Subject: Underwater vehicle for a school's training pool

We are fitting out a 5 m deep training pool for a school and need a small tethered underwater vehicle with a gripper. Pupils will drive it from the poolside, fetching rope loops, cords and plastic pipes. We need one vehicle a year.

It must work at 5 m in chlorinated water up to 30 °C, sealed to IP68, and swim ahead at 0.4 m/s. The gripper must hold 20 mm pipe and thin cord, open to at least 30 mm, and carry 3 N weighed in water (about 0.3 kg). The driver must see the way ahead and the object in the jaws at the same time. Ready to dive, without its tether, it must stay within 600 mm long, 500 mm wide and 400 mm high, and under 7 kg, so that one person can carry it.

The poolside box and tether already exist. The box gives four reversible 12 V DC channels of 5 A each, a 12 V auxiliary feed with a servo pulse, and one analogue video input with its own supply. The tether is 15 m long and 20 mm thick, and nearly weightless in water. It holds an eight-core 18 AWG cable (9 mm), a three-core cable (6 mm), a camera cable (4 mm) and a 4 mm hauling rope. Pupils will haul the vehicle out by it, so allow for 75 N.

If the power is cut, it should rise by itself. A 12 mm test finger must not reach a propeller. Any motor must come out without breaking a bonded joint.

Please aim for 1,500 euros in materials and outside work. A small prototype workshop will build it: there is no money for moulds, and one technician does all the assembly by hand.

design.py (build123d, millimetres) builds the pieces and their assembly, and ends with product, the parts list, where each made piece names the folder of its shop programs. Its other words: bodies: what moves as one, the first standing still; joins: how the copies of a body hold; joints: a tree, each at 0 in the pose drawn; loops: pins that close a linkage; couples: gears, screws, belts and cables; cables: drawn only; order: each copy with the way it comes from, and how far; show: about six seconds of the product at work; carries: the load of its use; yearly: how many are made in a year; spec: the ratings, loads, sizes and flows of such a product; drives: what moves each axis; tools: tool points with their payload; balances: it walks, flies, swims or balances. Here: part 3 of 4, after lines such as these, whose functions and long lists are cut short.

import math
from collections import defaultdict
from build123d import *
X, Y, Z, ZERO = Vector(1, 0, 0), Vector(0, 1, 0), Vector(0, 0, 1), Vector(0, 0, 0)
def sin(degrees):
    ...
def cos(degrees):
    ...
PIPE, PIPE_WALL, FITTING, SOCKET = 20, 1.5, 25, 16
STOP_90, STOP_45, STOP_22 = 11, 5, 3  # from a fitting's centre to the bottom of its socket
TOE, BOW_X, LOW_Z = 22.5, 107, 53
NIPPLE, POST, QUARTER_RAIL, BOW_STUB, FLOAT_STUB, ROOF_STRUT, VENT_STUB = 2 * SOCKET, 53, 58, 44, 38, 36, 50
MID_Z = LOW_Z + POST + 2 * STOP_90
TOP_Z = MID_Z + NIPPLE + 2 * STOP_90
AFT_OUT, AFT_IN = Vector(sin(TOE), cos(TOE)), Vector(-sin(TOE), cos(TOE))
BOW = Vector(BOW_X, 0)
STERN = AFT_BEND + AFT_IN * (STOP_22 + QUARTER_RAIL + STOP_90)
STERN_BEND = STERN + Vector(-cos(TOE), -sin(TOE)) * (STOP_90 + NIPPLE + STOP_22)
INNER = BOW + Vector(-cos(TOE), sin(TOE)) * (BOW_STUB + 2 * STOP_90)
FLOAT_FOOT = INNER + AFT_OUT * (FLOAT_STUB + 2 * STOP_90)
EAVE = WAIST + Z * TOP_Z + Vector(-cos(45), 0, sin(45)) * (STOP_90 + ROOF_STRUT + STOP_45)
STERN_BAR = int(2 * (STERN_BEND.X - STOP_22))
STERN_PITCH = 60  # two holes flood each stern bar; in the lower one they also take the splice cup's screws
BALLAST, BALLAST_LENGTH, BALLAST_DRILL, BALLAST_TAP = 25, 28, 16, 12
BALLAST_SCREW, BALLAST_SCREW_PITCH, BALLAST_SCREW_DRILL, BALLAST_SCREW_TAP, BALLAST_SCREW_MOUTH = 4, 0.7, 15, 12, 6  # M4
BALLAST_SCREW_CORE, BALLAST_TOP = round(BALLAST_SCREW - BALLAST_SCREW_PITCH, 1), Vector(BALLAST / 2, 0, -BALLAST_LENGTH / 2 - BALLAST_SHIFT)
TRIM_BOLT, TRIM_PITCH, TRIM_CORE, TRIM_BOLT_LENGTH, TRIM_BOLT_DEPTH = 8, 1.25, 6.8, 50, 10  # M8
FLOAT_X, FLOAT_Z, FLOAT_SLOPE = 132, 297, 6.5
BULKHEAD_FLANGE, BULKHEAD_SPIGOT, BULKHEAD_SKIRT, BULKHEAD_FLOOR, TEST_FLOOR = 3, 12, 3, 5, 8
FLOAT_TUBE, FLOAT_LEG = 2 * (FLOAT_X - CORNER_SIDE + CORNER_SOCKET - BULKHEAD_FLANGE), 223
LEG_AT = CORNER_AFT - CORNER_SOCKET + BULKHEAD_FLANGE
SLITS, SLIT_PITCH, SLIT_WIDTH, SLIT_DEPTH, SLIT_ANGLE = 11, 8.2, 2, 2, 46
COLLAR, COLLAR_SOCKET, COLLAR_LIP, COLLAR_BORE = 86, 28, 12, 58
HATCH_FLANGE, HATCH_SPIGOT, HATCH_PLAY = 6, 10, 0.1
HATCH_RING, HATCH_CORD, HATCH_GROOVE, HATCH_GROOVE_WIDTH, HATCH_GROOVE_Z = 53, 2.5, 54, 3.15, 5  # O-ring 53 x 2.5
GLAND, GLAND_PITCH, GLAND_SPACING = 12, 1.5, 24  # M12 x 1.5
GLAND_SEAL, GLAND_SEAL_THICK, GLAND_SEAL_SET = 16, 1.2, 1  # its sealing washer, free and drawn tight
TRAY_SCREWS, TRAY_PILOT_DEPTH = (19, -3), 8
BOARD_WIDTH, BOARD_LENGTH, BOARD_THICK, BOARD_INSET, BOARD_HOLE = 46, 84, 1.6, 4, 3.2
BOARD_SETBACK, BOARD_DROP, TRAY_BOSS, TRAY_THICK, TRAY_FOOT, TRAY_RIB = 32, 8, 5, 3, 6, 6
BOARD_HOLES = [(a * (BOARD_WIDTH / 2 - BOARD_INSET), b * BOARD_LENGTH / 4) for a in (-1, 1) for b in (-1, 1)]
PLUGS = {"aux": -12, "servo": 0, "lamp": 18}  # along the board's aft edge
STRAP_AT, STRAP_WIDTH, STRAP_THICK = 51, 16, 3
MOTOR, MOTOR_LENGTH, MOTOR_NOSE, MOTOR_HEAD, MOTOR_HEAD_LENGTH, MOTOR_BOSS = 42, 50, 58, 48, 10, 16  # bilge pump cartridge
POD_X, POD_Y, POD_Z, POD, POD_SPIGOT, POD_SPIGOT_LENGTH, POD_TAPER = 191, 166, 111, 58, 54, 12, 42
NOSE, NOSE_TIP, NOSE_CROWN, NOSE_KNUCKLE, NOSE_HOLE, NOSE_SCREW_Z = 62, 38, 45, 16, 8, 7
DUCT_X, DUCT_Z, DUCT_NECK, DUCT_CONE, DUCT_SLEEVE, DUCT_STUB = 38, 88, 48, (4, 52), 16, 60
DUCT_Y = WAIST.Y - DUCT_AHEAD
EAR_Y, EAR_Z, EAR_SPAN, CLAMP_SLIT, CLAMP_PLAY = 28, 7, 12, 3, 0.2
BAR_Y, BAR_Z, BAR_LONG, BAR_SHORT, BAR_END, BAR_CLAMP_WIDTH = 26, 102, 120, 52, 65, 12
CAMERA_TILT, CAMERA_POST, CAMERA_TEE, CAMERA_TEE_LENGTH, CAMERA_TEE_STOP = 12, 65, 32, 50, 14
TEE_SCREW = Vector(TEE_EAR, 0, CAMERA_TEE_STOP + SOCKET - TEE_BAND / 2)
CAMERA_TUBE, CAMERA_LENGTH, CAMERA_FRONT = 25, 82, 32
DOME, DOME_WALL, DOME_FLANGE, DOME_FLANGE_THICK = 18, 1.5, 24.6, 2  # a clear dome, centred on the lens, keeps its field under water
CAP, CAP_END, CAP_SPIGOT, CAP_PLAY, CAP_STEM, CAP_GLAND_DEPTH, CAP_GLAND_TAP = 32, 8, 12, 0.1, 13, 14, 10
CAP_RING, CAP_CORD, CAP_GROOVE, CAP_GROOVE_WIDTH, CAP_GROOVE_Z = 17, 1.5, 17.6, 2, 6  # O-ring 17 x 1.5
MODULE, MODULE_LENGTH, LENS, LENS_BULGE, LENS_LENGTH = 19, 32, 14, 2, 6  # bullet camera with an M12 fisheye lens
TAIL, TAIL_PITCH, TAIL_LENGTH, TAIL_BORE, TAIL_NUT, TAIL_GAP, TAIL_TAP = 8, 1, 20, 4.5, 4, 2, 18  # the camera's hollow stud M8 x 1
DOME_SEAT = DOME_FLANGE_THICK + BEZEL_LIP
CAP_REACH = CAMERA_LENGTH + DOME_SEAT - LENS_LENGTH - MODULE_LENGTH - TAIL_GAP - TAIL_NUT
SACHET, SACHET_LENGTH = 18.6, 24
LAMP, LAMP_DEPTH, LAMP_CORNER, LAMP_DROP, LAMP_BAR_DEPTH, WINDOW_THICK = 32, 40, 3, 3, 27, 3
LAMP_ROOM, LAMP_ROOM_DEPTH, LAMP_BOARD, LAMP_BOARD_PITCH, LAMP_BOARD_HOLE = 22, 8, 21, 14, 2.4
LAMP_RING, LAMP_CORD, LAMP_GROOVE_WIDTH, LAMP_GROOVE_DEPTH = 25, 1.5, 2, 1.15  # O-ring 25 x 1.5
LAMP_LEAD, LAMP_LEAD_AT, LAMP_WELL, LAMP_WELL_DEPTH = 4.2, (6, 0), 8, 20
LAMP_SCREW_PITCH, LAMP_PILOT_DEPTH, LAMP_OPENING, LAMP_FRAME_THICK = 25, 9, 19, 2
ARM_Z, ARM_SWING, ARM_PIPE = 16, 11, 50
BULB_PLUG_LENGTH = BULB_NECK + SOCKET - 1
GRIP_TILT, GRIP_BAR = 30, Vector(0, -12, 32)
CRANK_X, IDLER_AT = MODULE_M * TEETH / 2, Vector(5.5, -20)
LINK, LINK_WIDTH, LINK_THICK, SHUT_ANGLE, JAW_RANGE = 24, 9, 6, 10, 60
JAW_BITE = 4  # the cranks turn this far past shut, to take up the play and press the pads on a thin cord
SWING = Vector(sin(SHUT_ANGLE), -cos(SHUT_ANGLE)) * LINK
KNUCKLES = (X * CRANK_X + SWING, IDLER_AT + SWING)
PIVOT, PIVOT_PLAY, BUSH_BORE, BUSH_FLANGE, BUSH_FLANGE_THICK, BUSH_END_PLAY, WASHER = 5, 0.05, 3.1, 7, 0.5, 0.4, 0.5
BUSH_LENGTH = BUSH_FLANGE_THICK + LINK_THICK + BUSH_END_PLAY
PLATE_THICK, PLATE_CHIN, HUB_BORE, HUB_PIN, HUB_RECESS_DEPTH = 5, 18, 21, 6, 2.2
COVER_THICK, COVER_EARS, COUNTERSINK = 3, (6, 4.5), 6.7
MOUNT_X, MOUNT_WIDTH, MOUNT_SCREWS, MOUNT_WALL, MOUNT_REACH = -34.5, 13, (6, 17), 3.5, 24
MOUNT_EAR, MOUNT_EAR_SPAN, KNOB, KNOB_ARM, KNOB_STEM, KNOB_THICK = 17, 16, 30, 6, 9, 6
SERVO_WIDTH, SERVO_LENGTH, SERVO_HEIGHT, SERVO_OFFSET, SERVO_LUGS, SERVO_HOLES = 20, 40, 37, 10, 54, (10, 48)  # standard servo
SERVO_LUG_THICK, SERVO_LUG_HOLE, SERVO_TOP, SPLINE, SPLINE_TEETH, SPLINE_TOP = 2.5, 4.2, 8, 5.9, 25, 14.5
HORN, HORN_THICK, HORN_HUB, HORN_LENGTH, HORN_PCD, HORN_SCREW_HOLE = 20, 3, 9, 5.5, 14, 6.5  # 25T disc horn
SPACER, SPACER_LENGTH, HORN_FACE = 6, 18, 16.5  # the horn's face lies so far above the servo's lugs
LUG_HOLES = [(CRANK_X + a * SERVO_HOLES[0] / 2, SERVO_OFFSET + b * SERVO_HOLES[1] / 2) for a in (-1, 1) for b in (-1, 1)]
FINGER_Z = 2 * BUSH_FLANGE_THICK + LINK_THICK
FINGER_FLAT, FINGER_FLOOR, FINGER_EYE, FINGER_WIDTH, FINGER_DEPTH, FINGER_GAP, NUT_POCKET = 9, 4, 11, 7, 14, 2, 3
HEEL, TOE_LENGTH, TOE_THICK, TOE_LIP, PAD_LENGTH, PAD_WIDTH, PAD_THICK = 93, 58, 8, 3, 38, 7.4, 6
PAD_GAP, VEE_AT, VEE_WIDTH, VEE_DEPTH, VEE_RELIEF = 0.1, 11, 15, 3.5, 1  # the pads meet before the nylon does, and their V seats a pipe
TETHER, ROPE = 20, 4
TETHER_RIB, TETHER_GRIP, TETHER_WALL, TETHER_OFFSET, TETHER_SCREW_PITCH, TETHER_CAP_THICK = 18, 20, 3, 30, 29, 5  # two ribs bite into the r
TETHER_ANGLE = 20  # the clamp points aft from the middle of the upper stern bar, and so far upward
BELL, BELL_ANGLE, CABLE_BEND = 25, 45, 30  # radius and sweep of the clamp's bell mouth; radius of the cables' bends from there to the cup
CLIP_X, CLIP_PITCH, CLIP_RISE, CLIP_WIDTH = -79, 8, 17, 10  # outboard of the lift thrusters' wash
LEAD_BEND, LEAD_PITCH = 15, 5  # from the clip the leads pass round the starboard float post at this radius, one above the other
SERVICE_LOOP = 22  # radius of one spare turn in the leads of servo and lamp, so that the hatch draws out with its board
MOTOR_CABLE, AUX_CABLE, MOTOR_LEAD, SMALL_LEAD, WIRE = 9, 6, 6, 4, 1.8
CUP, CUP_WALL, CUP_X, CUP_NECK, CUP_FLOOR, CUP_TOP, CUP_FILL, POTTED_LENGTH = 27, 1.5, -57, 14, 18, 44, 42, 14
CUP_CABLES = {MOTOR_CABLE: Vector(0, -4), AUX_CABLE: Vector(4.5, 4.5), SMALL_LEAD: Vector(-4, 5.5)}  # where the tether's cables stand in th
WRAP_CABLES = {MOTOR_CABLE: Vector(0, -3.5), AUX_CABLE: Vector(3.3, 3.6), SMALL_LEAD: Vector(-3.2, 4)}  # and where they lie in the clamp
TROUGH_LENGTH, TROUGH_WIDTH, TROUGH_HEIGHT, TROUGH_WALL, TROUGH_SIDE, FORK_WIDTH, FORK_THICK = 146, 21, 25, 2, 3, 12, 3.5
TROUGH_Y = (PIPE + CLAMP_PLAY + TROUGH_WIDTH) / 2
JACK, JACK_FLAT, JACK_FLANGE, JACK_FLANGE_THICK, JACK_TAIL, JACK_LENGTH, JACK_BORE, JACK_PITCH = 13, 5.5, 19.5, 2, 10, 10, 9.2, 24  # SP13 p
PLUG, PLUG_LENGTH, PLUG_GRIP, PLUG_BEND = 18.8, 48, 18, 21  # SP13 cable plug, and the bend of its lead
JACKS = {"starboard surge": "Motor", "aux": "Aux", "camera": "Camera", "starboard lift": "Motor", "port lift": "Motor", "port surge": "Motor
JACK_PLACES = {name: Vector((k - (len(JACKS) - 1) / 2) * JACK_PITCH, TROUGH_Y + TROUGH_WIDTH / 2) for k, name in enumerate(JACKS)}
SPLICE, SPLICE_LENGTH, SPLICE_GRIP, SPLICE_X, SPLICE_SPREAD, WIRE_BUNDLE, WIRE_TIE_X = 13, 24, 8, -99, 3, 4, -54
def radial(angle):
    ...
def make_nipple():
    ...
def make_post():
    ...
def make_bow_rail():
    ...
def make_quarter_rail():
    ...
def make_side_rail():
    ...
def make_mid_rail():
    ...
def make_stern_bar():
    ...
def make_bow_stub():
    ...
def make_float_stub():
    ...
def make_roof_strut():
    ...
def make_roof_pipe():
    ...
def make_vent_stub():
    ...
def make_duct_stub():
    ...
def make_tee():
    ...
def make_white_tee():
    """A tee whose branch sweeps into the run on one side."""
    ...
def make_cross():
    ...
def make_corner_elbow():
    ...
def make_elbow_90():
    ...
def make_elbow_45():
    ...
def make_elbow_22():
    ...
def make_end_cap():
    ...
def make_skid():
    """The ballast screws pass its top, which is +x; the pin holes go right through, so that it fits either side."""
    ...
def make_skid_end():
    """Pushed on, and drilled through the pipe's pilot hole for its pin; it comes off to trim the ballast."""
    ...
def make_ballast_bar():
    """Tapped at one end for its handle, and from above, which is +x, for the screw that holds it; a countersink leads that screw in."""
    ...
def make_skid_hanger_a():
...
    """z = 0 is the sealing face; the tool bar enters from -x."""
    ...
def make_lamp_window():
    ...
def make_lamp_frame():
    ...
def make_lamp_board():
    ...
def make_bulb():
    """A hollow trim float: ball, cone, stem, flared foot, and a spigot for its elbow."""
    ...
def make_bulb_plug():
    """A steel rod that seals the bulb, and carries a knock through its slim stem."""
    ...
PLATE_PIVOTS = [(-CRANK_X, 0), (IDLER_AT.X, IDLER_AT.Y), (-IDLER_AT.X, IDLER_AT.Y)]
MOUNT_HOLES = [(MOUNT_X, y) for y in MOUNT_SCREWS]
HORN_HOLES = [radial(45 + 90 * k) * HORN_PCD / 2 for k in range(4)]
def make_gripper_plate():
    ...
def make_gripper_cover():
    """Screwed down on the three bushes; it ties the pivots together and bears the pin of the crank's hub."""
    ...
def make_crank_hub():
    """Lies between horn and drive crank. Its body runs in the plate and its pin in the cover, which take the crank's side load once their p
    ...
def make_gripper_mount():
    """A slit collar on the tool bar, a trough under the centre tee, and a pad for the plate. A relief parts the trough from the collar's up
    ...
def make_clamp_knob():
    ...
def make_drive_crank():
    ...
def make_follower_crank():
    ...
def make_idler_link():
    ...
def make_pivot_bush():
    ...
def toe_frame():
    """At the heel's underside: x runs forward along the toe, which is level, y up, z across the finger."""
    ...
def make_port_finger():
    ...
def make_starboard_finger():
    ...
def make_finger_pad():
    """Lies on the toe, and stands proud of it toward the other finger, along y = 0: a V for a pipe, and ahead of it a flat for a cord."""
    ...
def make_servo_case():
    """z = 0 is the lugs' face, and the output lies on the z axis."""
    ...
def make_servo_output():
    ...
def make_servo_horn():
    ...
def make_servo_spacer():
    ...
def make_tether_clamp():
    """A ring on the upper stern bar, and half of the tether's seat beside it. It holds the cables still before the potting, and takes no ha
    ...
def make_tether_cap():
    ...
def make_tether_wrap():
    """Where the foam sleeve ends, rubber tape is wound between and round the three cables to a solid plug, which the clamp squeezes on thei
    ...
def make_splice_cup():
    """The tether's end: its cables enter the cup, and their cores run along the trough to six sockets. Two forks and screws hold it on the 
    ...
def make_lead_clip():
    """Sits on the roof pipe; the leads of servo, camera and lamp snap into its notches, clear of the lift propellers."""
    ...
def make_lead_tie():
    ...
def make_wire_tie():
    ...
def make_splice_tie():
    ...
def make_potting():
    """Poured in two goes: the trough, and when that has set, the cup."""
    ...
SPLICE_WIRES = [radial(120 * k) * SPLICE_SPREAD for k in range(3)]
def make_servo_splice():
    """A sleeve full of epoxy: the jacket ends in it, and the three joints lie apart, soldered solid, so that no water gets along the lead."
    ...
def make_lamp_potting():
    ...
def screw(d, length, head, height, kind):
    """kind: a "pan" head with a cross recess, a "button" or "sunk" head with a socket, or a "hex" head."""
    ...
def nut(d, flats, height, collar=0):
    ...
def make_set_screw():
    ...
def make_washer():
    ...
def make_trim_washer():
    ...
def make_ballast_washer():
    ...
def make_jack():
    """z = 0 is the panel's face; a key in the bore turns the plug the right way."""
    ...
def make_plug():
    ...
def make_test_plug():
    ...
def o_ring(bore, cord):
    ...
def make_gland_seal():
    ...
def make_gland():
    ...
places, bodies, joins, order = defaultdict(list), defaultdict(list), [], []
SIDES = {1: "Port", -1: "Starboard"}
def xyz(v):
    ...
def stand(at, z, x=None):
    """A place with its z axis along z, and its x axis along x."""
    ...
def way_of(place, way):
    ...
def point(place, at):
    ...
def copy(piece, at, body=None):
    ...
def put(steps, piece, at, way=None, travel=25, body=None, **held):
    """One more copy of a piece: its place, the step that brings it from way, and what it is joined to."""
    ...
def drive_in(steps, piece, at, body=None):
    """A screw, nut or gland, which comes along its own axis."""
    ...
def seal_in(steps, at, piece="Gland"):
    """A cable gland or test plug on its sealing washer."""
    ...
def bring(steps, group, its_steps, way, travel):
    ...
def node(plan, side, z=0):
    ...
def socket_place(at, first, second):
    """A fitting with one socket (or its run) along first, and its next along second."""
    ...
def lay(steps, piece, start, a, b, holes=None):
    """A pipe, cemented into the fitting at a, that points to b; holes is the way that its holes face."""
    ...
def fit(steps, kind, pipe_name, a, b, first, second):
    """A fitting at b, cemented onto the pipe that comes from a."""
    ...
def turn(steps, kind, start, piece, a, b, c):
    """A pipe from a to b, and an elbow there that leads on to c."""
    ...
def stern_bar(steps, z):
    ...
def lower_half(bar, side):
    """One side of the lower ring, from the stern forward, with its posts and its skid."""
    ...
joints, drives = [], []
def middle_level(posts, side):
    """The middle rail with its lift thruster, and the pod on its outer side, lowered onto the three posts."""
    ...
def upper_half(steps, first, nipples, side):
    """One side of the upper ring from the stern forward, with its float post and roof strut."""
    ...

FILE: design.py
TETHER_AT = stand((0, STERN_BEND.Y, TOP_Z), -X, (0, cos(TETHER_ANGLE), sin(TETHER_ANGLE))) * Pos(X=TETHER_OFFSET)
WRAP_AT = stand(TETHER_AT.position, -X, Z)
HAUL_AT = node(STERN, -1, (LOW_Z + MID_Z) / 2)
CUP_AT = Pos(0, STERN_BEND.Y, LOW_Z)


def pour(steps, piece, at, into):
    name = copy(piece, at)
    steps.append({"put": [name], "in_place": "poured"})
    joins.append([name, into, "glue"])


def build_cage():
    bar = stern_bar(order, LOW_Z)
    posts = {side: lower_half(bar, side) for side in SIDES}
    clamps = {side: put(order, "Bar clamp", Pos(side * BOW_X, 0, (LOW_Z + MID_Z) / 2), Z, 45, glue=[posts[side][0]]) for side in SIDES}
    nipples = {side: middle_level(posts[side], side) for side in SIDES}

    ring, half, ridge = [], [], Vector(0, EAVE.Y, EAVE.Z)
    bar = stern_bar(ring, TOP_Z)
    put(ring, "Tether clamp", TETHER_AT * Pos(X=-TETHER_OFFSET), -X, STERN_BAR / 2 + TETHER_GRIP, glue=[bar])
    ends = {side: socket_place(node(STERN_BEND, side, TOP_Z), -X * side, node(STERN - STERN_BEND, side)) for side in SIDES}
    port = upper_half(ring, put(ring, "Elbow 22", ends[1], X, glue=[bar]), nipples[1], 1)
    tee = fit(ring, "Tee", port[0], EAVE, ridge, X, Z)
    lay(ring, "Vent stub", tee, ridge, ridge + Z)  # lets the air out as the cage floods
    starboard = upper_half(half, put(half, "Elbow 22", ends[-1], glue=[bar]), nipples[-1], -1)
    joins.append([starboard[0], tee, "glue"])
    bring(ring, "starboard upper rail", half, -X, 30)
    bring(order, "upper ring", ring, Z, 40)
    return clamps, {1: port[1:], -1: starboard[1:]}


GRIP = Pos(0, BAR_Y, BAR_Z) * Rot(X=90 - GRIP_TILT) * Pos(-GRIP_BAR)
CAMERA_UP, CAMERA_AFT = Vector(0, -sin(CAMERA_TILT), cos(CAMERA_TILT)), Vector(0, cos(CAMERA_TILT), sin(CAMERA_TILT))
CAMERA = stand(Vector(0, BAR_Y, BAR_Z) + CAMERA_UP * (STOP_90 + CAMERA_POST + CAMERA_TEE_STOP), CAMERA_AFT, X)
ARM_X = BAR_SHORT + 2 * STOP_90
LAMP_AT = stand((ARM_X + STOP_90 + BAR_END - SOCKET + LAMP / 2, BAR_Y - LAMP_BAR_DEPTH, BAR_Z - LAMP_DROP), -Y, X)

SERVO_AT = GRIP * Pos(CRANK_X, 0, -PLATE_THICK - SPACER_LENGTH)
loops = []


def build_gripper():
    steps, front = [], way_of(GRIP, Z)
    put(steps, "Gripper plate", GRIP * Pos(Z=-PLATE_THICK))
    for x, y in LUG_HOLES:
        put(steps, "Servo spacer", GRIP * Pos(x, y, -PLATE_THICK - SPACER_LENGTH), -front)
    case, output = copy("Servo case", SERVO_AT), copy("Servo output", SERVO_AT, "drive crank")
    servo = [{"put": [case, output]}]
    put(servo, "Servo horn", SERVO_AT * Pos(Z=HORN_FACE - HORN_LENGTH), front, body="drive crank")
    drive_in(servo, "Screw M3x6", SERVO_AT * Pos(Z=HORN_FACE), "drive crank")
    bring(steps, "servo", servo, -front, 30)
    put(steps, "Crank hub", SERVO_AT * Pos(Z=HORN_FACE), front, body="drive crank")
    for x, y in PLATE_PIVOTS:
        put(steps, "Pivot bush", GRIP * Pos(x, y), front)

    for side, crank_piece in ((1, "Drive crank"), (-1, "Follower crank")):
        hand, label, crank_body = [], SIDES[side].lower(), crank_piece.lower()
        tip, idler = f"{label} finger", f"{label} idler"
        finger_name = put(hand, f"{SIDES[side]} finger", GRIP, body=tip)
        heel = point(GRIP * Location(toe_frame()), (TOE_LENGTH - PAD_LENGTH, TOE_THICK + PAD_THICK * (side < 0)))
        pad_at = stand(heel + X * side * PAD_GAP, Z * side, -Y)
        put(hand, "Finger pad", pad_at, Z, 12, tip, glue=[finger_name])
        knuckles = [node(k, side) for k in KNUCKLES]
        for at in knuckles:
            put(hand, "Lock nut M3", GRIP * Pos(at + Z * (FINGER_Z + FINGER_FLOOR)), front, 10, tip)
            put(hand, "Pivot bush", GRIP * stand(at + Z * FINGER_Z, -Z), -front, body=tip)
        put(hand, crank_piece, GRIP * Pos(side * CRANK_X, 0, BUSH_FLANGE_THICK), -front, body=crank_body)
        put(hand, "Idler link", GRIP * stand(node(IDLER_AT, side, BUSH_FLANGE_THICK), Z, node(SWING, side)), -front, body=idler)
        for at in knuckles:
            put(hand, "Washer", GRIP * stand(at + Z * (FINGER_Z - BUSH_LENGTH), -Z), -front, body=tip)
            drive_in(hand, "Screw M3x16", GRIP * stand(at + Z * (FINGER_Z - BUSH_LENGTH - WASHER), -Z), tip)
        bring(steps, f"{label} jaw", hand, front, 25)

        hinge = {"type": "hinge", "axis": xyz(front * side)}
        joints.append({"name": "jaw" if side > 0 else "follower", "on": "frame", "moves": crank_body, "at": xyz(point(GRIP, X * side * CRANK_X)), "range": [-JAW_BITE, JAW_RANGE], **hinge})
        joints.append({"name": idler, "on": "frame", "moves": idler, "at": xyz(point(GRIP, node(IDLER_AT, side))), "range": [-JAW_BITE, JAW_RANGE], **hinge})
        joints.append({"name": tip, "on": crank_body, "moves": tip, "at": xyz(point(GRIP, knuckles[0])), "range": [-JAW_RANGE, JAW_BITE], **hinge})
        loops.append({"between": [idler, tip], "at": xyz(point(GRIP, knuckles[1])), "axis": xyz(front)})

    for at in HORN_HOLES:
        drive_in(steps, "Sunk screw M3x16", GRIP * Pos(at + Vector(CRANK_X, 0, BUSH_FLANGE_THICK + LINK_THICK)), "drive crank")
    put(steps, "Gripper cover", GRIP * Pos(Z=BUSH_LENGTH), front)
    for x, y in PLATE_PIVOTS:
        drive_in(steps, "Screw M3x16", GRIP * Pos(x, y, BUSH_LENGTH + COVER_THICK))
    for x, y in LUG_HOLES:  # the hub has centred the servo, which is only now screwed tight
        at = GRIP * stand((x, y, -PLATE_THICK - SPACER_LENGTH - SERVO_LUG_THICK), -Z)
        drive_in(steps, "Washer", at)
        drive_in(steps, "Screw M3x25", at * Pos(Z=WASHER))
    # The jaws open 37 mm. After 1 s of stall the servo drops to its rated torque, and holds with 7 N; the V then keeps a 20 mm pipe against a pull of 20 N.
    drives.append({"joint": "jaw", "by": [case, output], "rated": 0.35, "peak": 1.0, "speed": 350, "brake": False})

    mount = put(steps, "Gripper mount", GRIP, front)
    for x, y in MOUNT_HOLES:
        drive_in(steps, "Tapping screw 2.9x16", GRIP * stand((x, y, -PLATE_THICK), -Z))
    ear = GRIP * Pos(MOUNT_X, GRIP_BAR.Y - MOUNT_EAR, GRIP_BAR.Z)
    put(steps, "Nut M4", ear * stand(Z * (NUT_POCKET - MOUNT_EAR_SPAN / 2), -Z, X), -front, 8)
    knob = []
    put(knob, "Clamp knob", ear * Pos(Z=MOUNT_EAR_SPAN / 2))
    drive_in(knob, "Bolt M4x30", ear * Pos(Z=MOUNT_EAR_SPAN / 2 + KNOB_STEM + KNOB_THICK - NUT_POCKET))
    bring(steps, "knob", knob, front, 25)
    return steps, mount


def build_lamp(bar):
    steps = []
    body = put(steps, "Lamp body", LAMP_AT, glue=[bar])
    pour(steps, "Lamp potting", LAMP_AT * Pos(*LAMP_LEAD_AT, -LAMP_ROOM_DEPTH - LAMP_WELL_DEPTH), body)
    put(steps, "Lamp board", LAMP_AT * Pos(Z=-LAMP_ROOM_DEPTH), -Y)
    for x, y in LAMP_BOARD_SCREWS:
        drive_in(steps, "Tapping screw 2.2x6.5", LAMP_AT * Pos(x, y, BOARD_THICK - LAMP_ROOM_DEPTH))
    put(steps, "Lamp O-ring", LAMP_AT * Pos(Z=-LAMP_GROOVE_DEPTH / 2), -Y)
    put(steps, "Lamp window", LAMP_AT, -Y)
    put(steps, "Lamp frame", LAMP_AT * Pos(Z=WINDOW_THICK), -Y)
    for x, y in LAMP_SCREWS:
        drive_in(steps, "Tapping screw 2.2x13", LAMP_AT * Pos(x, y, WINDOW_THICK + LAMP_FRAME_THICK))
    bring(order, "lamp", steps, X, 25)


def build_camera(post):
    steps, nose = [], CAMERA * Pos(Z=-CAMERA_FRONT - DOME_SEAT)
    tee_at = stand(CAMERA.position, -CAMERA_UP, CAMERA_AFT)
    tee = put(steps, "Camera tee", tee_at, clamp=[post])
    drive_in(steps, "Screw M3x16", tee_at * stand(TEE_SCREW + Y * EAR_SPAN / 2, Y))
    drive_in(steps, "Lock nut M3", tee_at * stand(TEE_SCREW - Y * EAR_SPAN / 2, -Y, Z))
    tube = put(steps, "Camera tube", CAMERA * Pos(Z=-CAMERA_FRONT), CAMERA_AFT, CAMERA_LENGTH, glue=[tee])
    put(steps, "Camera window", nose, -CAMERA_AFT, glue=[tube])
    put(steps, "Camera bezel", nose, -CAMERA_AFT, glue=[tube, "Camera window-1"])
    insert, module, back = [], [], CAMERA * Pos(Z=CAMERA_LENGTH - CAMERA_FRONT)
    cap = put(insert, "Camera cap", back)
    put(insert, "Camera O-ring", back * Pos(Z=-CAP_GROOVE_Z), -CAMERA_AFT, CAP_REACH)
    put(insert, "Desiccant", back * Pos(Z=-CAP_SPIGOT - SACHET_LENGTH), -CAMERA_AFT, CAP_REACH, glue=[cap])
    put(module, "Camera", nose)  # focused, and locked by its nut
    drive_in(module, "Thin nut M8", back * Pos(Z=-CAP_REACH - TAIL_NUT))
    bring(insert, "camera module", module, -CAMERA_AFT, 25)
    seal_in(insert, back * Pos(Z=CAP_END))
    bring(steps, "camera insert", insert, CAMERA_AFT, CAMERA_LENGTH + 10)
    for at in CAP_HOLES:
        drive_in(steps, "Tapping screw 2.2x16", back * Pos(at + Z * CAP_END))
    bring(order, "camera", steps, CAMERA_UP, 25)


def build_tool_bar(clamps):
    centre, branch = Vector(0, BAR_Y, BAR_Z), Vector(ARM_X, BAR_Y, BAR_Z)
    end = put(order, "End bar", stand(branch + X * STOP_90, X), X, BAR_END, glue=[clamps[1]])
    arm_tee = fit(order, "White tee", end, branch + X, branch, X, -Z)
    tee = fit(order, "White tee", lay(order, "Short bar", arm_tee, branch, centre), branch, centre, X, CAMERA_UP)
    steps, mount = build_gripper()
    bring(order, "gripper", steps, -Z, 70)
    bar = put(order, "Long bar", stand(centre - X * STOP_90, -X), -X, BAR_LONG + 10, glue=[tee, clamps[-1]], clamp=[mount])
    put(order, "End cap", stand(centre - X * (STOP_90 + BAR_LONG), X), -X, glue=[bar])
    build_lamp(end)
    build_camera(lay(order, "Camera post", tee, centre, centre + CAMERA_UP, CAMERA_AFT))

    knee = Vector(ARM_X, BAR_Y, ARM_Z)
    foot = knee + Vector(sin(ARM_SWING), -cos(ARM_SWING)) * (ARM_PIPE + 2 * STOP_90)
    last = turn(order, "Elbow 90", arm_tee, "Drop pipe", branch, knee, foot)
    last = fit(order, "Elbow 90", lay(order, "Arm pipe", last, knee, foot, (foot - knee).cross(Z)), knee, foot, knee - foot, Z)
    steps, at = [], Pos(foot + Z * (STOP_90 + SOCKET))
    bulb = put(steps, "Bulb", at, glue=[last])
    put(steps, "Bulb plug", at * Pos(Z=1 - SOCKET), -Z, BULB_PLUG_LENGTH + 5, glue=[bulb])
    bring(order, "bulb", steps, Z, 25)


def hatch_frame(side):
    """On the face of a leg's collar: z aft, y up."""
    return leg_frame(side) * stand(Y * (LEG_AT + FLOAT_LEG + COLLAR_LIP), Y, -X)


TRAY_AT = hatch_frame(-1) * Pos(Z=-HATCH_SPIGOT)
BOARD_AT = TRAY_AT * stand((0, -BOARD_DROP, -BOARD_SETBACK - BOARD_LENGTH / 2), Y, X)


def build_float(seats):
    steps = []
    tube = put(steps, "Float tube", stand((-FLOAT_TUBE / 2, FLOAT_FOOT.Y, FLOAT_Z), X, (0, -cos(SLIT_ANGLE), sin(SLIT_ANGLE))))
    corners = {}
    for side in SIDES:
        frame, aft = leg_frame(side), way_of(leg_frame(side), Y)
        end = stand((side * FLOAT_TUBE / 2, FLOAT_FOOT.Y, FLOAT_Z), -X * side)
        put(steps, "Test bulkhead" if side > 0 else "Tube bulkhead", end, X * side, glue=[tube])
        if side > 0:
            seal_in(steps, end * stand(-Z * BULKHEAD_FLANGE, -Z), "Test plug")
        corners[side] = put(steps, "Access corner" if side > 0 else "Float corner", frame * Rot(Y=90 + 90 * side), X * side, 35, glue=[tube])
        chamber, front = [], frame * stand(Y * LEG_AT, Y)
        leg = put(chamber, "Float leg", front, glue=[corners[side]])
        put(chamber, "Leg bulkhead", front, -aft, glue=[leg])
        bring(steps, f"{SIDES[side]} leg", chamber, aft, 30)
        put(steps, "Float collar", hatch_frame(side), aft, 35, glue=[leg])
        lid, at = [], hatch_frame(side)
        put(lid, "Blank hatch" if side > 0 else "Gland hatch", at)
        put(lid, "Hatch O-ring", at * Pos(Z=-HATCH_GROOVE_Z), -aft, 12)
        seal_in(lid, at * Pos((ZERO if side > 0 else GLAND_HOLES[-1]) + Z * HATCH_FLANGE), "Test plug")
        if side < 0:
            for hole in GLAND_HOLES[:-1]:
                seal_in(lid, at * Pos(hole + Z * HATCH_FLANGE))
            put(lid, "Board tray", TRAY_AT, -aft)
            for y in TRAY_SCREWS:
                drive_in(lid, "Tapping screw 2.9x13", TRAY_AT * stand((0, y, -TRAY_FOOT), -Z))
            put(lid, "Power board", BOARD_AT, way_of(BOARD_AT, Z))
            for x, y in BOARD_HOLES:
                drive_in(lid, "Tapping screw 2.9x9.5", BOARD_AT * Pos(x, y, BOARD_THICK))
        bring(steps, f"{SIDES[side]} hatch", lid, aft, 135)
        for hole in HATCH_HOLES:
            drive_in(steps, "Tapping screw 2.9x13", at * Pos(hole + Z * HATCH_FLANGE))
    bring(order, "float", steps, Z, 40)
    for side, (saddle, cradle) in seats.items():
        tie = copy("Float tie", stand((side * FLOAT_FOOT.X, FLOAT_FOOT.Y, FLOAT_Z), X, Y))
        strap = copy("Float strap", leg_frame(side) * stand(Y * STRAP_AT, -Y, X))
        order.extend({"put": [name], "in_place": "tied"} for name in (tie, strap))
        joins.extend([[tie, tube, "tie"], [tie, saddle, "tie"], [strap, corners[side], "tie"], [strap, cradle, "tie"]])


def jack_frame(name):
    return CUP_AT * stand(JACK_PLACES[name], Y, Z)


def fit_tether():
    """The tether's end is wired and potted on the bench. It goes on with four screws, six plugs and one knot, and comes off the same way."""
    steps = []
    cup = put(steps, "Splice cup", CUP_AT)
    for name, kind in JACKS.items():
        put(steps, f"{kind} socket", jack_frame(name), Y, glue=[cup])
    pour(steps, "Potting", CUP_AT, cup)
    bring(order, "tether end", steps, Y, 40)
    for side in SIDES:
        reach = (PIPE + CLAMP_PLAY) / 2 + FORK_THICK
        drive_in(order, "Screw M4x35", CUP_AT * stand((side * STERN_PITCH / 2, 0, -reach), -Z))
        drive_in(order, "Lock nut M4", CUP_AT * Pos(side * STERN_PITCH / 2, 0, reach))
    wrap = put(order, "Tether wrap", WRAP_AT, way_of(TETHER_AT, X))
    put(order, "Tether cap", TETHER_AT, way_of(TETHER_AT, X), clamp=[wrap])
    for side in SIDES:
        drive_in(order, "Tapping screw 2.9x13", TETHER_AT * stand((TETHER_CAP_THICK, side * TETHER_SCREW_PITCH / 2, 0), X))
    for name, kind in JACKS.items():
        drive_in(order, f"{kind} plug", jack_frame(name))


bar_clamps, float_seats = build_cage()
build_tool_bar(bar_clamps)
fit_tether()
build_float(float_seats)

# ---------------------------------------------------------------- electrics
# Ashore, and left out: 12 V supply, 25 A fuse, a kill switch that cuts every rail, two dual motor drivers, the servo pulse generator and the monitor.
# A jammed motor draws 8 to 9 A: its driver channel shuts off after 1 s above 6.5 A, and a 5 A blade fuse, which carries 5.5 A and opens from 6.8 A, backs that.
# The 15 m tether holds a hauling rope, two cables of 18 AWG cores (0.63 ohm there and back), and the camera's own cable: a 75 ohm coax and two supply cores.
# These weigh 1.0 N a metre in water; their sleeve of closed-cell foam rubber, 20 x 2.5 at 0.25 kg a litre, lifts 1.0 N at the surface and 0.9 N at 5 m.
# Rail     source                       volts, amps                      load                  way
# motors   one driver channel each      +-9 V at 5 A                     four thruster motors  8-core cable, a 2-pin socket and plug and a 2-core lead each
# aux      after the switch, 3 A fuse   11 to 12 V, 1.3 A                power board J1        3-core cable with the pulse, 3-pin socket and plug, hatch gland, fuse F1
# servo    step-down converter U1       6 V, 0.7 A holding, 2 A for 1 s  jaw servo, pulse      resettable fuse F2, J2, 3-core lead, potted splice, three wires
# lamp     aux                          12 V, 0.05 A                     lamp board            J3, one unbroken 2-core lead, potted in the lamp's back
# camera   after the switch, 1 A fuse   12 V, 0.1 A                      camera, video back    its own cable, 4-pin socket and plug, lead of the same cable, camera gland
# The camera's return meets the others only ashore, so no motor or servo current runs beside the video in its screen.
# F2 carries 1.5 A, or 1.3 A at 40 C in the sealed leg: the holding current and a fresh grip every 3 s. At 2 A it drops 0.24 V at most.
# It trips from 3 A, and so guards the servo's lead against a short; against a lasting stall the servo has its own overload limit.
# The servo's own potentiometer is the only encoder; there are no brakes or fans.
# The lens sees 85 degrees to each side of its axis: the way ahead, and the pads, which lie 70 to 84 degrees below it.
cables = []


def along(place, at, way):
    return point(place, at), way_of(place, way)


def cable(d, finish, *stations):
    """Stations are points, or pairs of a point and the way that the cable runs there."""
    at = [s[0] if isinstance(s, tuple) else s for s in stations]
    ways = [s[1] if isinstance(s, tuple) else (at[k] - at[k - 1]).normalized() + (at[k + 1] - at[k]).normalized() for k, s in enumerate(stations)]
    cables.append({"d": d, "finish": finish, "through": [["frame", xyz(p), xyz(w.normalized())] for p, w in zip(at, ways)]})


def tied(piece, on, way, beside, d=MOTOR_LEAD, holds=()):
    """Ties a lead beside the bare pipe whose axis passes through on; gives the lead's station there."""
    way = way.normalized()
    pipes = [(f"{kind}-{k}", at) for kind in ("Quarter rail", "Stern bar", "Bow stub", "Long bar") for k, at in enumerate(places[kind], 1)]
    host = min(pipes, key=lambda p: (on - p[1].position).cross(way_of(p[1], Z)).length * 100 + (on - p[1].position).length)[0]
    tie = copy(piece, stand(on, way, beside))
    order.append({"put": [tie], "in_place": "tied"})
    joins.extend([tie, other, "tie"] for other in (host, *holds))
    return on + beside * (PIPE + d) / 2, way


def through_hatch(hole, plug):
    """From a plug on the power board out through one gland."""
    hatch_at = hatch_frame(-1)
    return (along(BOARD_AT, (PLUGS[plug], -BOARD_LENGTH / 2 + 3, BOARD_THICK + 3), -Y), along(hatch_at, GLAND_HOLES[hole] - Z * HATCH_SPIGOT, Z),
            along(hatch_at, GLAND_HOLES[hole] + Z * (HATCH_FLANGE + 23), Z))


def from_plug(name, lean=0):
    """Out of a plug at the stern, and round to head upward, leaning so far to port."""
    at, up = jack_frame(name), radial(lean)
    return along(at, Z * (PLUG_LENGTH - PLUG_GRIP), Z), along(at, Z * PLUG_LENGTH, Z), along(at, up * PLUG_BEND + Z * (PLUG_LENGTH + PLUG_BEND), up)


def service_loop(at, shift):
    """One upright turn above at, which the cable enters and leaves heading forward, shift further along x."""
    return [(at + Vector(shift * k / 4, -sin(90 * k) * SERVICE_LOOP, (1 - cos(90 * k)) * SERVICE_LOOP), Vector(0, -cos(90 * k), sin(90 * k))) for k in range(5)]


def route_cables():
    black, grey = "black rubber", "#b9c6cc plastic"
    cup = point(CUP_AT, (CUP_X, TROUGH_Y, 0))
    # The hauling rope leaves the sleeve at a seizing, and is tied round the starboard stern post, between its two fittings. From there to the clamp the cables
    # hang in a slack bight of 260 mm. A pull from any side runs straight from the seizing to the post, and the bight follows it unloaded:
    # with bends of 45 mm radius it needs 230 mm for a pull from straight above, and 210 mm with the vehicle hanging free.
    post, seizing, seaward = HAUL_AT, Vector(-156, 334, 51), Vector(-1, -3, -2.6).normalized()
    bight = [Vector(-58, 327, 190), Vector(-102, 366, 168), Vector(-123, 380, 138), Vector(-140, 374, 95)]
    cable(TETHER, black, *[along(TETHER_AT, Z * (TETHER_GRIP / 2 + z), Z) for z in (0, 12)], *bight, (seizing, seaward), Vector(-171, 274, 17),
          (Vector(-180, 230, TETHER / 2), Vector(-1, -5)), *[Vector(x, y, TETHER / 2) for x, y in ((-208, 100), (-248, -45), (-287, -180))],
          (Vector(-330, -315, TETHER / 2), Vector(-1, -3)))
    cable(TETHER + 2, black, (seizing, seaward), (seizing + seaward * 12, seaward))
    round_post = [(post + radial(angle) * (PIPE + ROPE) / 2 + Z * (angle - 330) / 60, radial(angle + 90)) for angle in range(180, 481, 75)]
    cable(ROPE, black, (seizing + Z * 6, Vector(0, 1, 4)), (post + Vector(-14, 22, -12), Vector(0, -1, 1)), *round_post, (post + Vector(-13, 5, 3), radial(230)))
    clamp, potted = TETHER_AT.position, cup + Z * CUP_FILL
    low = Vector(0, potted.Y, clamp.Z - 2 * CABLE_BEND)
    for d, at in WRAP_CABLES.items():
        start, end = CUP_CABLES[d], potted + CUP_CABLES[d]
        out, across = point(WRAP_AT, at - Z * TETHER_GRIP / 2), low + Vector(0, start.Y, -start.X)
        cable(d, black, along(WRAP_AT, at + Z * TETHER_GRIP / 2, -Z), (out, X), ((out + across + X * out.X) / 2 + X * (out.Z - across.Z) / 2, -Z), (across + X * out.X, -X),
              (across + X * (end.X + CABLE_BEND), -X), (Vector(end.X, end.Y, across.Z - CABLE_BEND), -Z), (end - Z * POTTED_LENGTH, -Z))
    for k, (name, kind) in enumerate(JACKS.items()):
        start = cup + CUP_CABLES[{"Motor": MOTOR_CABLE, "Aux": AUX_CABLE, "Camera": SMALL_LEAD}[kind]] + Z * (CUP_FILL - POTTED_LENGTH)
        tail, lane = point(jack_frame(name), -Z * JACK_TAIL), Vector(0, -5, 8 - 3 * k)
        run = [(cup + lane + X * 12, X), (Vector(tail.X - 8, cup.Y, cup.Z) + lane, X)] if k else []
        cable(WIRE, "red plastic", (start, -Z), (cup + Vector(k - 3, -2, TROUGH_HEIGHT / 2), -Z), *run, (tail, Y))
    cable(AUX_CABLE, black, *from_plug("aux", -25), Vector(-62, 398, 130), Vector(-92, 420, 190), (Vector(-114, 420, 226), Vector(-1, 0, 4)),
          *[(at, -way) for at, way in reversed(through_hatch(2, "aux"))])

    for side in SIDES:
        label, pod_at = SIDES[side].lower(), Vector(side * POD_X, POD_Y, POD_Z)
        tie, ahead = tied("Lead tie", node(STERN - AFT_IN * (STOP_90 + QUARTER_RAIL / 2), side, TOP_Z), node(-AFT_IN, side), Z)
        cable(MOTOR_LEAD, black, *from_plug(f"{label} surge", side * 60), Vector(side * 99, 376, 80), Vector(side * 104, 344, 112), Vector(side * 108, 326, 150),
              Vector(side * 118, 326, 188), node(STERN, side, TOP_Z) + Vector(7 * -side, 2, 18), tie - ahead * 15 + Z * 2.5, (tie, ahead), tie + ahead * 15 + Z * 2.5,
              Vector(side * 176, 230, 198), Vector(side * 180, 195, 195), Vector(side * 178, 152, 195), Vector(side * 181, 118, 184), Vector(side * 181 + 4, 103, 150), Vector(side * 184 + 3, 106, 120),
              (pod_at - Y * NOSE_TIP, Y), (pod_at - Y * MOTOR_BOSS, Y))
        foot, over = Vector(side * DUCT_X, DUCT_Y, DUCT_Z - MOTOR_BOSS), point(jack_frame(f"{label} lift"), radial(-45) * 2 * PLUG_BEND + Z * PLUG_LENGTH)
        cable(MOTOR_LEAD, black, *from_plug(f"{label} lift", -45), (over, -Y), Vector(over.X, 300, 75), foot + Vector(-side * 4, 54, -16),
              (foot + Vector(0, PLUG_BEND, -PLUG_BEND - 2), -Y), (foot - Z * 2, Z), (foot, Z))

    def in_clip(notch):
        clip = Vector(CLIP_X + notch * CLIP_PITCH, EAVE.Y, EAVE.Z + CLIP_RISE)
        return (clip + Y * 10, -Y), (clip - Y * 10, -Y)

    def past_jet(notch):
        """Forward from the clip, and outboard round the float post, which keeps the lead out of the lift thrusters' wash."""
        centre = node(FLOAT_FOOT, -1, TOP_Z + STOP_90 + POST / 2 + notch * LEAD_PITCH)
        beside = Vector(centre.X - LEAD_BEND + notch * LEAD_PITCH, DUCT_Y, centre.Z + 11)
        return beside, *[(centre + radial(angle) * LEAD_BEND, radial(angle + 90)) for angle in (180, 225, 270)]

    def over_roof(hole, plug, notch, turn_at):
        """Out of the hatch, round and forward beside the leg, through a service loop and a notch of the clip, and on to the float post."""
        x = CLIP_X + notch * CLIP_PITCH
        return (*through_hatch(hole, plug), turn_at, (Vector(x + 5, 386, turn_at.Z - 6), -Y), *service_loop(Vector(x + 5, 300, 246), -5), *in_clip(notch), *past_jet(notch))

    loop = [(Vector(46, 40, 146), Vector(2, -5, -5)), Vector(56, 14, 124), Vector(57, 7, 100), Vector(54, 12, 68), Vector(52, 40, 56), (Vector(80, 58, 78), Vector(8, 2, 5))]
    cable(SMALL_LEAD, black, *over_roof(1, "lamp", 1, Vector(-100, 432, 280)), Vector(10, 70, 225), Vector(36, 66, 200), *loop,
          Vector(118, 60, 95), Vector(142, 62, 99), along(LAMP_AT, (*LAMP_LEAD_AT, -LAMP_DEPTH), Z), along(LAMP_AT, (*LAMP_LEAD_AT, -LAMP_ROOM_DEPTH), Z))
    cable(SMALL_LEAD + 0.6, grey, *loop)  # a pale sleeve is slid over the lamp's lead where it hangs free by the gripper
    tail = CAMERA_LENGTH - CAMERA_FRONT + CAP_END + 24
    cable(SMALL_LEAD, black, *from_plug("camera", -25), Vector(-28, 380, 130), Vector(-36, 356, 198), Vector(-52, 310, 222), Vector(-76, 250, 232), *in_clip(0), *past_jet(0), Vector(-42, 84, 215),
          along(CAMERA, (-LEAD_BEND, 0, tail + LEAD_BEND), X), along(CAMERA, Z * tail, -Z), along(places["Camera"][0], Z * (LENS_LENGTH + MODULE_LENGTH), -Z))

    bar, under = Vector(0, BAR_Y, BAR_Z), Vector(0, sin(8), -cos(8))
    splice = stand(bar + X * SPLICE_X + under * (PIPE + SPLICE) / 2, X, Z)
    order.append({"put": [copy("Servo splice", splice)], "in_place": "poured"})
    for x in (SPLICE_LENGTH - 4, 5):
        tied("Splice tie", bar + X * (SPLICE_X + x), X, under, SPLICE, ["Servo splice-1"])
    tie, outward = tied("White lead tie", node((BOW + INNER) / 2, -1, TOP_Z), node(BOW - INNER, -1), -Z)
    cable(SMALL_LEAD, black, *over_roof(0, "servo", -1, Vector(-108, 411, 268)), Vector(-42, 62, 196), Vector(-40, 48, 168), Vector(-56, 23, 165), (tie - Z, outward),
          Vector(-92, 12, 160), Vector(-103, 32, 144), Vector(-112, 55, 114), Vector(-125, 55, 92), Vector(-124, 36, 85), along(splice, -Z * 8, Z), along(splice, Z * SPLICE_GRIP, Z))
    top, _ = tied("Wire tie", bar + X * WIRE_TIE_X, X, Z, WIRE_BUNDLE)
    outlet, inward = along(SERVO_AT, (0, SERVO_OFFSET + SERVO_LENGTH / 2, SERVO_TOP - SERVO_HEIGHT + 5), -Y)
    for k, (finish, at) in enumerate(zip(("red plastic", "black plastic", "white plastic"), SPLICE_WIRES)):
        lay_by = Vector(0, -sin(120 * k), cos(120 * k)) * 1.05
        lay_aft, rank = Vector(-lay_by.Y, 0, lay_by.Z) * 1.5, (k + 1) % 3 - 1
        cable(WIRE, finish, along(splice, at / 3 + Z * SPLICE_GRIP, Z), along(splice, at + Z * (SPLICE_LENGTH - SPLICE_GRIP), Z), along(splice, at + Z * SPLICE_LENGTH, Z),
              Vector(-65 + 2 * k, 16, 89 - k), Vector(-68 + 2 * k, 10 - k, 104), Vector(-66, 19, 114) + lay_by * 2, (top + lay_by, X),
              Vector(-38, 29, 119.5) + lay_by * 1.5, Vector(-22, 48, 118) + lay_aft, Vector(-12, 88, 114) + lay_aft,
              (outlet - inward * (11 - rank + lay_aft.Z) - X * 11 - Y * rank * 2, Vector(2, 1, -0.6)), (outlet - X * 2 * rank, inward))


route_cables()


BLUE, WHITE, BLACK, GREEN, ORANGE = "#16306e plastic", "#eef2f4 plastic", "#16181c plastic", "#55f03c plastic", "#f05a32 plastic"


def made(material, finish, *names):
    return {name: {"folder": name.lower().replace(" ", "_"), "material": material, "finish": finish} for name in names}


def bought(what, material, finish, **more):
    return {"bought": what, "material": material, "finish": finish, **more}


def thread(male, d, pitch, start, end):
    return {"male": male, "d": d, "pitch": pitch, "from": xyz(start), "to": xyz(end)}


def stainless(what):
    return {"bought": what, "material": "stainless steel 316", "finish": "stainless steel"}


MOTOR_UNIT = "bilge pump motor cartridge 12 V 60 W, sealed"
SERVO_UNIT = "waterproof digital standard servo 6 V 1 N m, metal gears, programmable overload limit set to 35 % after 1 s"
CONNECTORS = {"Motor": "2-pin 13 A", "Aux": "3-pin 13 A", "Camera": "4-pin 5 A"}
pieces = {
    **made("PVC", BLUE, "Nipple", "Post", "Bow rail", "Quarter rail", "Side rail", "Mid rail", "Stern bar", "Bow stub", "Float stub", "Roof strut", "Roof pipe",
           "Vent stub", "Duct stub", "Drop pipe", "Arm pipe", "Skid", "Float leg", "Float collar", "Gland hatch", "Blank hatch"),
    **made("PVC", WHITE, "Float tube", "Tube bulkhead", "Test bulkhead", "Leg bulkhead", "Long bar", "Short bar", "End bar", "Camera post", "Camera tube", "Camera bezel", "Camera cap"),
    **made("PVC", GREEN, "Pod nose"),
    **made("PVC", BLACK, "Lamp body"),
    **made("PA12", BLUE, "Skid hanger A", "Skid hanger B", "Float corner", "Access corner", "Port cradle", "Starboard cradle", "Port pod", "Starboard pod", "Bar clamp",
           "Tether clamp", "Tether cap"),
    **made("PA12", BLACK, "Float saddle", "Lead clip", "Lift duct", "Starboard lift duct", "Right propeller", "Left propeller", "Gripper mount", "Port finger", "Starboard finger"),
    **made("PA12", WHITE, "Camera tee"),
    **made("PA12", "#4a2f2c plastic", "Clamp knob"),
    **made("PA12", "#7d9a96 plastic", "Splice cup", "Board tray"),
    **made("PA12", "#c9d0d4 metallic silver paint", "Bulb"),
    "Pod shroud": {"folder": "shroud", "material": "PA12", "finish": ORANGE},
    "Lift shroud": {"folder": "shroud", "material": "PA12", "finish": BLACK},
    **made("acetal (POM)", BLACK, "Drive crank", "Follower crank", "Crank hub", "Idler link", "Lamp frame"),
    **made("acrylic", "clear", "Lamp window"),
    **made("rubber EPDM", "#f07850 rubber", "Finger pad"),
    **made("aluminium 6061-T6", "black anodised aluminium", "Gripper plate", "Gripper cover"),
    **made("aluminium 6061-T6", "anodised aluminium", "Coupler"),
    **made("stainless steel 316", "stainless steel", "Ballast bar", "Pivot bush", "Bulb plug"),
    **made("FR4", "green", "Power board"),
    **made("FR4", "white", "Lamp board"),
    "Tee": bought("PVC socket tee 20 mm", "PVC", BLUE),
    "White tee": bought("PVC swept socket tee 20 mm, white", "PVC", WHITE),
    "Cross": bought("PVC socket cross 20 mm", "PVC", BLUE),
    "Corner elbow": bought("PVC three-way socket elbow 20 mm", "PVC", BLUE),
    "Elbow 90": bought("PVC socket elbow 90 degrees 20 mm", "PVC", BLUE),
    "Elbow 45": bought("PVC socket elbow 45 degrees 20 mm", "PVC", BLUE),
    "Elbow 22": bought("PVC socket elbow 22.5 degrees 20 mm", "PVC", BLUE),

    "End cap": bought("PVC socket cap 20 mm, fluted", "PVC", WHITE),
    "Skid end": bought("PVC socket elbow 45 degrees 32 mm", "PVC", GREEN),  # sold without its pin hole, which is drilled at assembly
    "Float tie": bought("cable tie 3.6 x 300", "PA6", WHITE, flexible=True),
    "Lead tie": bought("cable tie 2.5 x 100", "PA6", BLACK, flexible=True),
    "Wire tie": bought("cable tie 2.5 x 100", "PA6", BLACK, flexible=True),
    "Splice tie": bought("cable tie 2.5 x 140", "PA6", BLACK, flexible=True),
    "White lead tie": bought("cable tie 2.5 x 100, natural", "PA6", WHITE, flexible=True),
    "Float strap": bought("rubber strap 16 x 3 x 330 with buckle", "rubber EPDM", "#f05a32 rubber"),
    "Motor case": bought(MOTOR_UNIT, "ABS", BLACK, grams=150),
    "Motor rotor": bought(MOTOR_UNIT, "stainless steel 304", "stainless steel", grams=65),
    "Servo case": bought(SERVO_UNIT, "PA6", BLACK, grams=54),
    "Servo output": bought(SERVO_UNIT, "brass C360", "brass", grams=3, threads=[thread(False, 3, 0.5, Z * SPLINE_TOP, Z * (SPLINE_TOP - 6))]),
    "Servo horn": bought("servo disc horn 25T, 4 x M3", "aluminium 6061-T6", "red anodised aluminium",
                         threads=[thread(False, 3, 0.5, at + Z * HORN_LENGTH, at + Z * (HORN_LENGTH - HORN_THICK)) for at in HORN_HOLES]),
    "Servo spacer": bought("round spacer M3, 6 x 18", "aluminium 6061-T6", "aluminium"),
    "Camera": bought("bullet camera 9 to 15 V 1 W, analogue, stud M8 x 1, focusable M12 fisheye lens 1.2 mm, 170 degrees, locked at 27 mm", "aluminium 6061-T6", BLACK, grams=22,
                     threads=[thread(True, TAIL, TAIL_PITCH, Z * (LENS_LENGTH + MODULE_LENGTH + TAIL_LENGTH), Z * (LENS_LENGTH + MODULE_LENGTH))]),
    "Desiccant": bought("silica gel sachet 1 g", "felt", "white felt", grams=1.2),
    "Camera window": bought(f"flanged acrylic dome port {DOME} mm", "acrylic", "clear"),
    "Tether wrap": bought("self-amalgamating rubber tape, 20 wide", "rubber EPDM", "black rubber"),
    "Potting": bought("epoxy potting compound", "epoxy", "#55706c plastic", grams=56),
    "Servo splice": bought("red splice sleeve, filled with epoxy potting compound", "epoxy", "red plastic", grams=3),
    **{f"{kind} socket": bought(f"keyed panel socket SP13, {pins}, IP68", "PA6", BLACK, grams=5, threads=[thread(True, JACK, 1, Z * JACK_LENGTH, Z * JACK_FLANGE_THICK)])
       for kind, pins in CONNECTORS.items()},
    **{f"{kind} plug": bought(f"keyed cable plug SP13, {pins}, IP68", "PA6", BLACK, grams=11, threads=[thread(False, JACK, 1, Z * (JACK_FLANGE_THICK + 1), Z * JACK_LENGTH)])
       for kind, pins in CONNECTORS.items()},
    "Test plug": bought(f"blanking plug M{GLAND} x {GLAND_PITCH}, hexagon socket", "PA6", BLACK, threads=[thread(True, GLAND, GLAND_PITCH, ZERO, -Z * 8)]),
    "Lamp potting": bought("epoxy potting compound, for the lamp's lead", "epoxy", "#55706c plastic"),
    "Gland": {"bought": "GLAND M12", "finish": BLACK},
    "Gland seal": bought(f"sealing washer {GLAND} x {GLAND_SEAL} x {GLAND_SEAL_THICK}", "rubber EPDM", "black rubber"),
    "Hatch O-ring": {"bought": f"ORING {HATCH_RING}x{HATCH_CORD}", "material": "rubber EPDM"},
    "Camera O-ring": {"bought": f"ORING {CAP_RING}x{CAP_CORD}", "material": "rubber EPDM"},
    "Lamp O-ring": {"bought": f"ORING {LAMP_RING}x{LAMP_CORD}", "material": "rubber EPDM"},
    **{f"Screw {size}": stainless(f"ISO7380 {size}") for size in ("M3x6", "M3x16", "M3x25", "M4x20", "M4x35")},
    "Sunk screw M3x16": stainless("ISO10642 M3x16"),
    **{f"Tapping screw {size}": stainless(f"TAPPING {size}") for size in ("2.2x6.5", "2.2x9.5", "2.2x13", "2.2x16", "2.9x9.5", "2.9x13", "2.9x16")},
    "Bolt M4x30": stainless("ISO4017 M4x30"),
    "Bolt M8x50": stainless("ISO4017 M8x50"),
    "Nut M8": stainless("ISO4032 M8"),
    "Thin nut M8": stainless(f"ISO4035 M{TAIL}x{TAIL_PITCH}"),
    "Trim washer": stainless("large washer ISO 7093, 8.4 x 24 x 2"),
    "Ballast washer": stainless("large washer ISO 7093, 4.3 x 12 x 1"),
    "Set screw": stainless("ISO4026 M3x4"),
    "Nut M4": stainless("ISO4032 M4"),
    "Lock nut M3": stainless("ISO10511 M3"),
    "Lock nut M4": stainless("ISO10511 M4"),
    "Washer": stainless("ISO7089 M3"),
}
pieces["Ballast bar"]["threads"] = [thread(False, TRIM_BOLT, TRIM_PITCH, ZERO, -Z * BALLAST_TAP),
                                    thread(False, BALLAST_SCREW, BALLAST_SCREW_PITCH, BALLAST_TOP, BALLAST_TOP - X * BALLAST_SCREW_TAP)]
pieces["Camera cap"]["threads"] = [thread(False, TAIL, TAIL_PITCH, -Z * CAP_REACH, Z * (TAIL_TAP - CAP_REACH)),
                                   thread(False, GLAND, GLAND_PITCH, Z * CAP_END, Z * (CAP_END - CAP_GLAND_TAP))]


def copies(piece, shape):
    return [at * shape for at in places[piece]]


if __name__ == "__main__":
    assembly = Compound(children=[
        *copies("Nipple", make_nipple()),  # Nipple
        *copies("Post", make_post()),  # Post
        *copies("Bow rail", make_bow_rail()),  # Bow rail
        *copies("Quarter rail", make_quarter_rail()),  # Quarter rail
        *copies("Side rail", make_side_rail()),  # Side rail
        *copies("Mid rail", make_mid_rail()),  # Mid rail
        *copies("Stern bar", make_stern_bar()),  # Stern bar
        *copies("Bow stub", make_bow_stub()),  # Bow stub
        *copies("Float stub", make_float_stub()),  # Float stub
        *copies("Roof strut", make_roof_strut()),  # Roof strut
        *copies("Roof pipe", make_roof_pipe()),  # Roof pipe
        *copies("Vent stub", make_vent_stub()),  # Vent stub
        *copies("Duct stub", make_duct_stub()),  # Duct stub
        *copies("Drop pipe", make_drop_pipe()),  # Drop pipe
        *copies("Arm pipe", make_arm_pipe()),  # Arm pipe
        *copies("Skid", make_skid()),  # Skid
        *copies("Float leg", make_float_leg()),  # Float leg
        *copies("Float collar", make_float_collar()),  # Float collar
        *copies("Gland hatch", make_gland_hatch()),  # Gland hatch
        *copies("Blank hatch", make_blank_hatch()),  # Blank hatch
        *copies("Float tube", make_float_tube()),  # Float tube
        *copies("Tube bulkhead", make_tube_bulkhead()),  # Tube bulkhead
        *copies("Test bulkhead", make_test_bulkhead()),  # Test bulkhead
        *copies("Leg bulkhead", make_leg_bulkhead()),  # Leg bulkhead
        *copies("Long bar", make_long_bar()),  # Long bar
        *copies("Short bar", make_short_bar()),  # Short bar
        *copies("End bar", make_end_bar()),  # End bar
        *copies("Camera post", make_camera_post()),  # Camera post
        *copies("Camera tube", make_camera_tube()),  # Camera tube
        *copies("Camera bezel", make_camera_bezel()),  # Camera bezel
        *copies("Camera cap", make_camera_cap()),  # Camera cap
        *copies("Pod nose", make_pod_nose()),  # Pod nose
        *copies("Lamp body", make_lamp_body()),  # Lamp body
        *copies("Skid hanger A", make_skid_hanger_a()),  # Skid hanger A
        *copies("Skid hanger B", make_skid_hanger_b()),  # Skid hanger B
        *copies("Float corner", make_float_corner()),  # Float corner
        *copies("Access corner", make_access_corner()),  # Access corner
        *copies("Port cradle", make_port_cradle()),  # Port cradle
        *copies("Starboard cradle", make_starboard_cradle()),  # Starboard cradle
        *copies("Port pod", make_port_pod()),  # Port pod
        *copies("Starboard pod", make_starboard_pod()),  # Starboard pod
        *copies("Bar clamp", make_bar_clamp()),  # Bar clamp
        *copies("Tether clamp", make_tether_clamp()),  # Tether clamp
        *copies("Tether cap", make_tether_cap()),  # Tether cap
        *copies("Float saddle", make_float_saddle()),  # Float saddle
        *copies("Lead clip", make_lead_clip()),  # Lead clip
        *copies("Lift duct", make_lift_duct()),  # Lift duct
        *copies("Starboard lift duct", make_starboard_lift_duct()),  # Starboard lift duct
        *copies("Right propeller", make_right_propeller()),  # Right propeller
        *copies("Left propeller", make_left_propeller()),  # Left propeller
        *copies("Gripper mount", make_gripper_mount()),  # Gripper mount
        *copies("Port finger", make_port_finger()),  # Port finger
        *copies("Starboard finger", make_starboard_finger()),  # Starboard finger
        *copies("Camera tee", make_camera_tee()),  # Camera tee
        *copies("Clamp knob", make_clamp_knob()),  # Clamp knob
        *copies("Splice cup", make_splice_cup()),  # Splice cup
        *copies("Board tray", make_board_tray()),  # Board tray
        *copies("Bulb", make_bulb()),  # Bulb
        *copies("Pod shroud", make_shroud()),  # Pod shroud
        *copies("Lift shroud", make_shroud()),  # Lift shroud
        *copies("Drive crank", make_drive_crank()),  # Drive crank
        *copies("Follower crank", make_follower_crank()),  # Follower crank
        *copies("Crank hub", make_crank_hub()),  # Crank hub
        *copies("Idler link", make_idler_link()),  # Idler link
        *copies("Lamp frame", make_lamp_frame()),  # Lamp frame
        *copies("Camera window", make_camera_window()),  # Camera window
        *copies("Lamp window", make_lamp_window()),  # Lamp window
        *copies("Finger pad", make_finger_pad()),  # Finger pad
        *copies("Gripper plate", make_gripper_plate()),  # Gripper plate
        *copies("Gripper cover", make_gripper_cover()),  # Gripper cover
        *copies("Coupler", make_coupler()),  # Coupler
        *copies("Ballast bar", make_ballast_bar()),  # Ballast bar
        *copies("Pivot bush", make_pivot_bush()),  # Pivot bush
        *copies("Bulb plug", make_bulb_plug()),  # Bulb plug
        *copies("Power board", make_power_board()),  # Power board
        *copies("Lamp board", make_lamp_board()),  # Lamp board
        *copies("Tee", make_tee()),  # Tee
        *copies("White tee", make_white_tee()),  # White tee
        *copies("Cross", make_cross()),  # Cross
        *copies("Corner elbow", make_corner_elbow()),  # Corner elbow
        *copies("Elbow 90", make_elbow_90()),  # Elbow 90
        *copies("Elbow 45", make_elbow_45()),  # Elbow 45
        *copies("Elbow 22", make_elbow_22()),  # Elbow 22
        *copies("End cap", make_end_cap()),  # End cap
        *copies("Skid end", make_skid_end()),  # Skid end
        *copies("Float tie", make_float_tie()),  # Float tie
        *copies("Lead tie", make_lead_tie()),  # Lead tie
        *copies("Wire tie", make_wire_tie()),  # Wire tie
        *copies("Splice tie", make_splice_tie()),  # Splice tie
        *copies("White lead tie", make_lead_tie()),  # White lead tie
        *copies("Float strap", make_float_strap()),  # Float strap
        *copies("Motor case", make_motor_case()),  # Motor case
        *copies("Motor rotor", make_motor_rotor()),  # Motor rotor
        *copies("Servo case", make_servo_case()),  # Servo case
        *copies("Servo output", make_servo_output()),  # Servo output
        *copies("Servo horn", make_servo_horn()),  # Servo horn
        *copies("Servo spacer", make_servo_spacer()),  # Servo spacer
        *copies("Camera", make_camera()),  # Camera
        *copies("Desiccant", make_desiccant()),  # Desiccant
        *copies("Tether wrap", make_tether_wrap()),  # Tether wrap
        *copies("Potting", make_potting()),  # Potting
        *copies("Lamp potting", make_lamp_potting()),  # Lamp potting
        *copies("Servo splice", make_servo_splice()),  # Servo splice
        *copies("Motor socket", make_jack()),  # Motor socket
        *copies("Aux socket", make_jack()),  # Aux socket
        *copies("Camera socket", make_jack()),  # Camera socket
        *copies("Motor plug", make_plug()),  # Motor plug
        *copies("Aux plug", make_plug()),  # Aux plug
        *copies("Camera plug", make_plug()),  # Camera plug
        *copies("Test plug", make_test_plug()),  # Test plug
        *copies("Gland", make_gland()),  # Gland
        *copies("Gland seal", make_gland_seal()),  # Gland seal
        *copies("Hatch O-ring", o_ring(HATCH_RING, HATCH_CORD)),  # Hatch O-ring
        *copies("Camera O-ring", o_ring(CAP_RING, CAP_CORD)),  # Camera O-ring
        *copies("Lamp O-ring", o_ring(LAMP_RING, LAMP_CORD)),  # Lamp O-ring
        *copies("Screw M3x6", screw(3, 6, 5.7, 1.65, "button")),  # Screw M3x6
        *copies("Screw M3x16", screw(3, 16, 5.7, 1.65, "button")),  # Screw M3x16
        *copies("Screw M3x25", screw(3, 25, 5.7, 1.65, "button")),  # Screw M3x25
        *copies("Screw M4x20", screw(4, 20, 7.6, 2.2, "button")),  # Screw M4x20
        *copies("Screw M4x35", screw(4, 35, 7.6, 2.2, "button")),  # Screw M4x35
        *copies("Sunk screw M3x16", screw(3, 16, COUNTERSINK, 1.85, "sunk")),  # Sunk screw M3x16
        *copies("Tapping screw 2.2x6.5", screw(2.2, 6.5, 4.2, 1.8, "pan")),  # Tapping screw 2.2x6.5
        *copies("Tapping screw 2.2x9.5", screw(2.2, 9.5, 4.2, 1.8, "pan")),  # Tapping screw 2.2x9.5
        *copies("Tapping screw 2.2x13", screw(2.2, 13, 4.2, 1.8, "pan")),  # Tapping screw 2.2x13
        *copies("Tapping screw 2.2x16", screw(2.2, 16, 4.2, 1.8, "pan")),  # Tapping screw 2.2x16
        *copies("Tapping screw 2.9x9.5", screw(2.9, 9.5, 5.5, 2.4, "pan")),  # Tapping screw 2.9x9.5
        *copies("Tapping screw 2.9x13", screw(2.9, 13, 5.5, 2.4, "pan")),  # Tapping screw 2.9x13
        *copies("Tapping screw 2.9x16", screw(2.9, 16, 5.5, 2.4, "pan")),  # Tapping screw 2.9x16
        *copies("Bolt M4x30", screw(4, 30, 7, 2.8, "hex")),  # Bolt M4x30
        *copies("Bolt M8x50", screw(TRIM_BOLT, TRIM_BOLT_LENGTH, 13, 5.3, "hex")),  # Bolt M8x50
        *copies("Nut M8", nut(TRIM_BOLT, 13, 6.8)),  # Nut M8
        *copies("Thin nut M8", nut(TAIL, 13, TAIL_NUT)),  # Thin nut M8
        *copies("Trim washer", make_trim_washer()),  # Trim washer
        *copies("Ballast washer", make_ballast_washer()),  # Ballast washer
        *copies("Set screw", make_set_screw()),  # Set screw
        *copies("Nut M4", nut(4, 7, 3.2)),  # Nut M4
        *copies("Lock nut M3", nut(3, 5.5, 2.4, 4)),  # Lock nut M3
        *copies("Lock nut M4", nut(4, 7, 3.2, 5)),  # Lock nut M4
        *copies("Washer", make_washer()),  # Washer
    ])
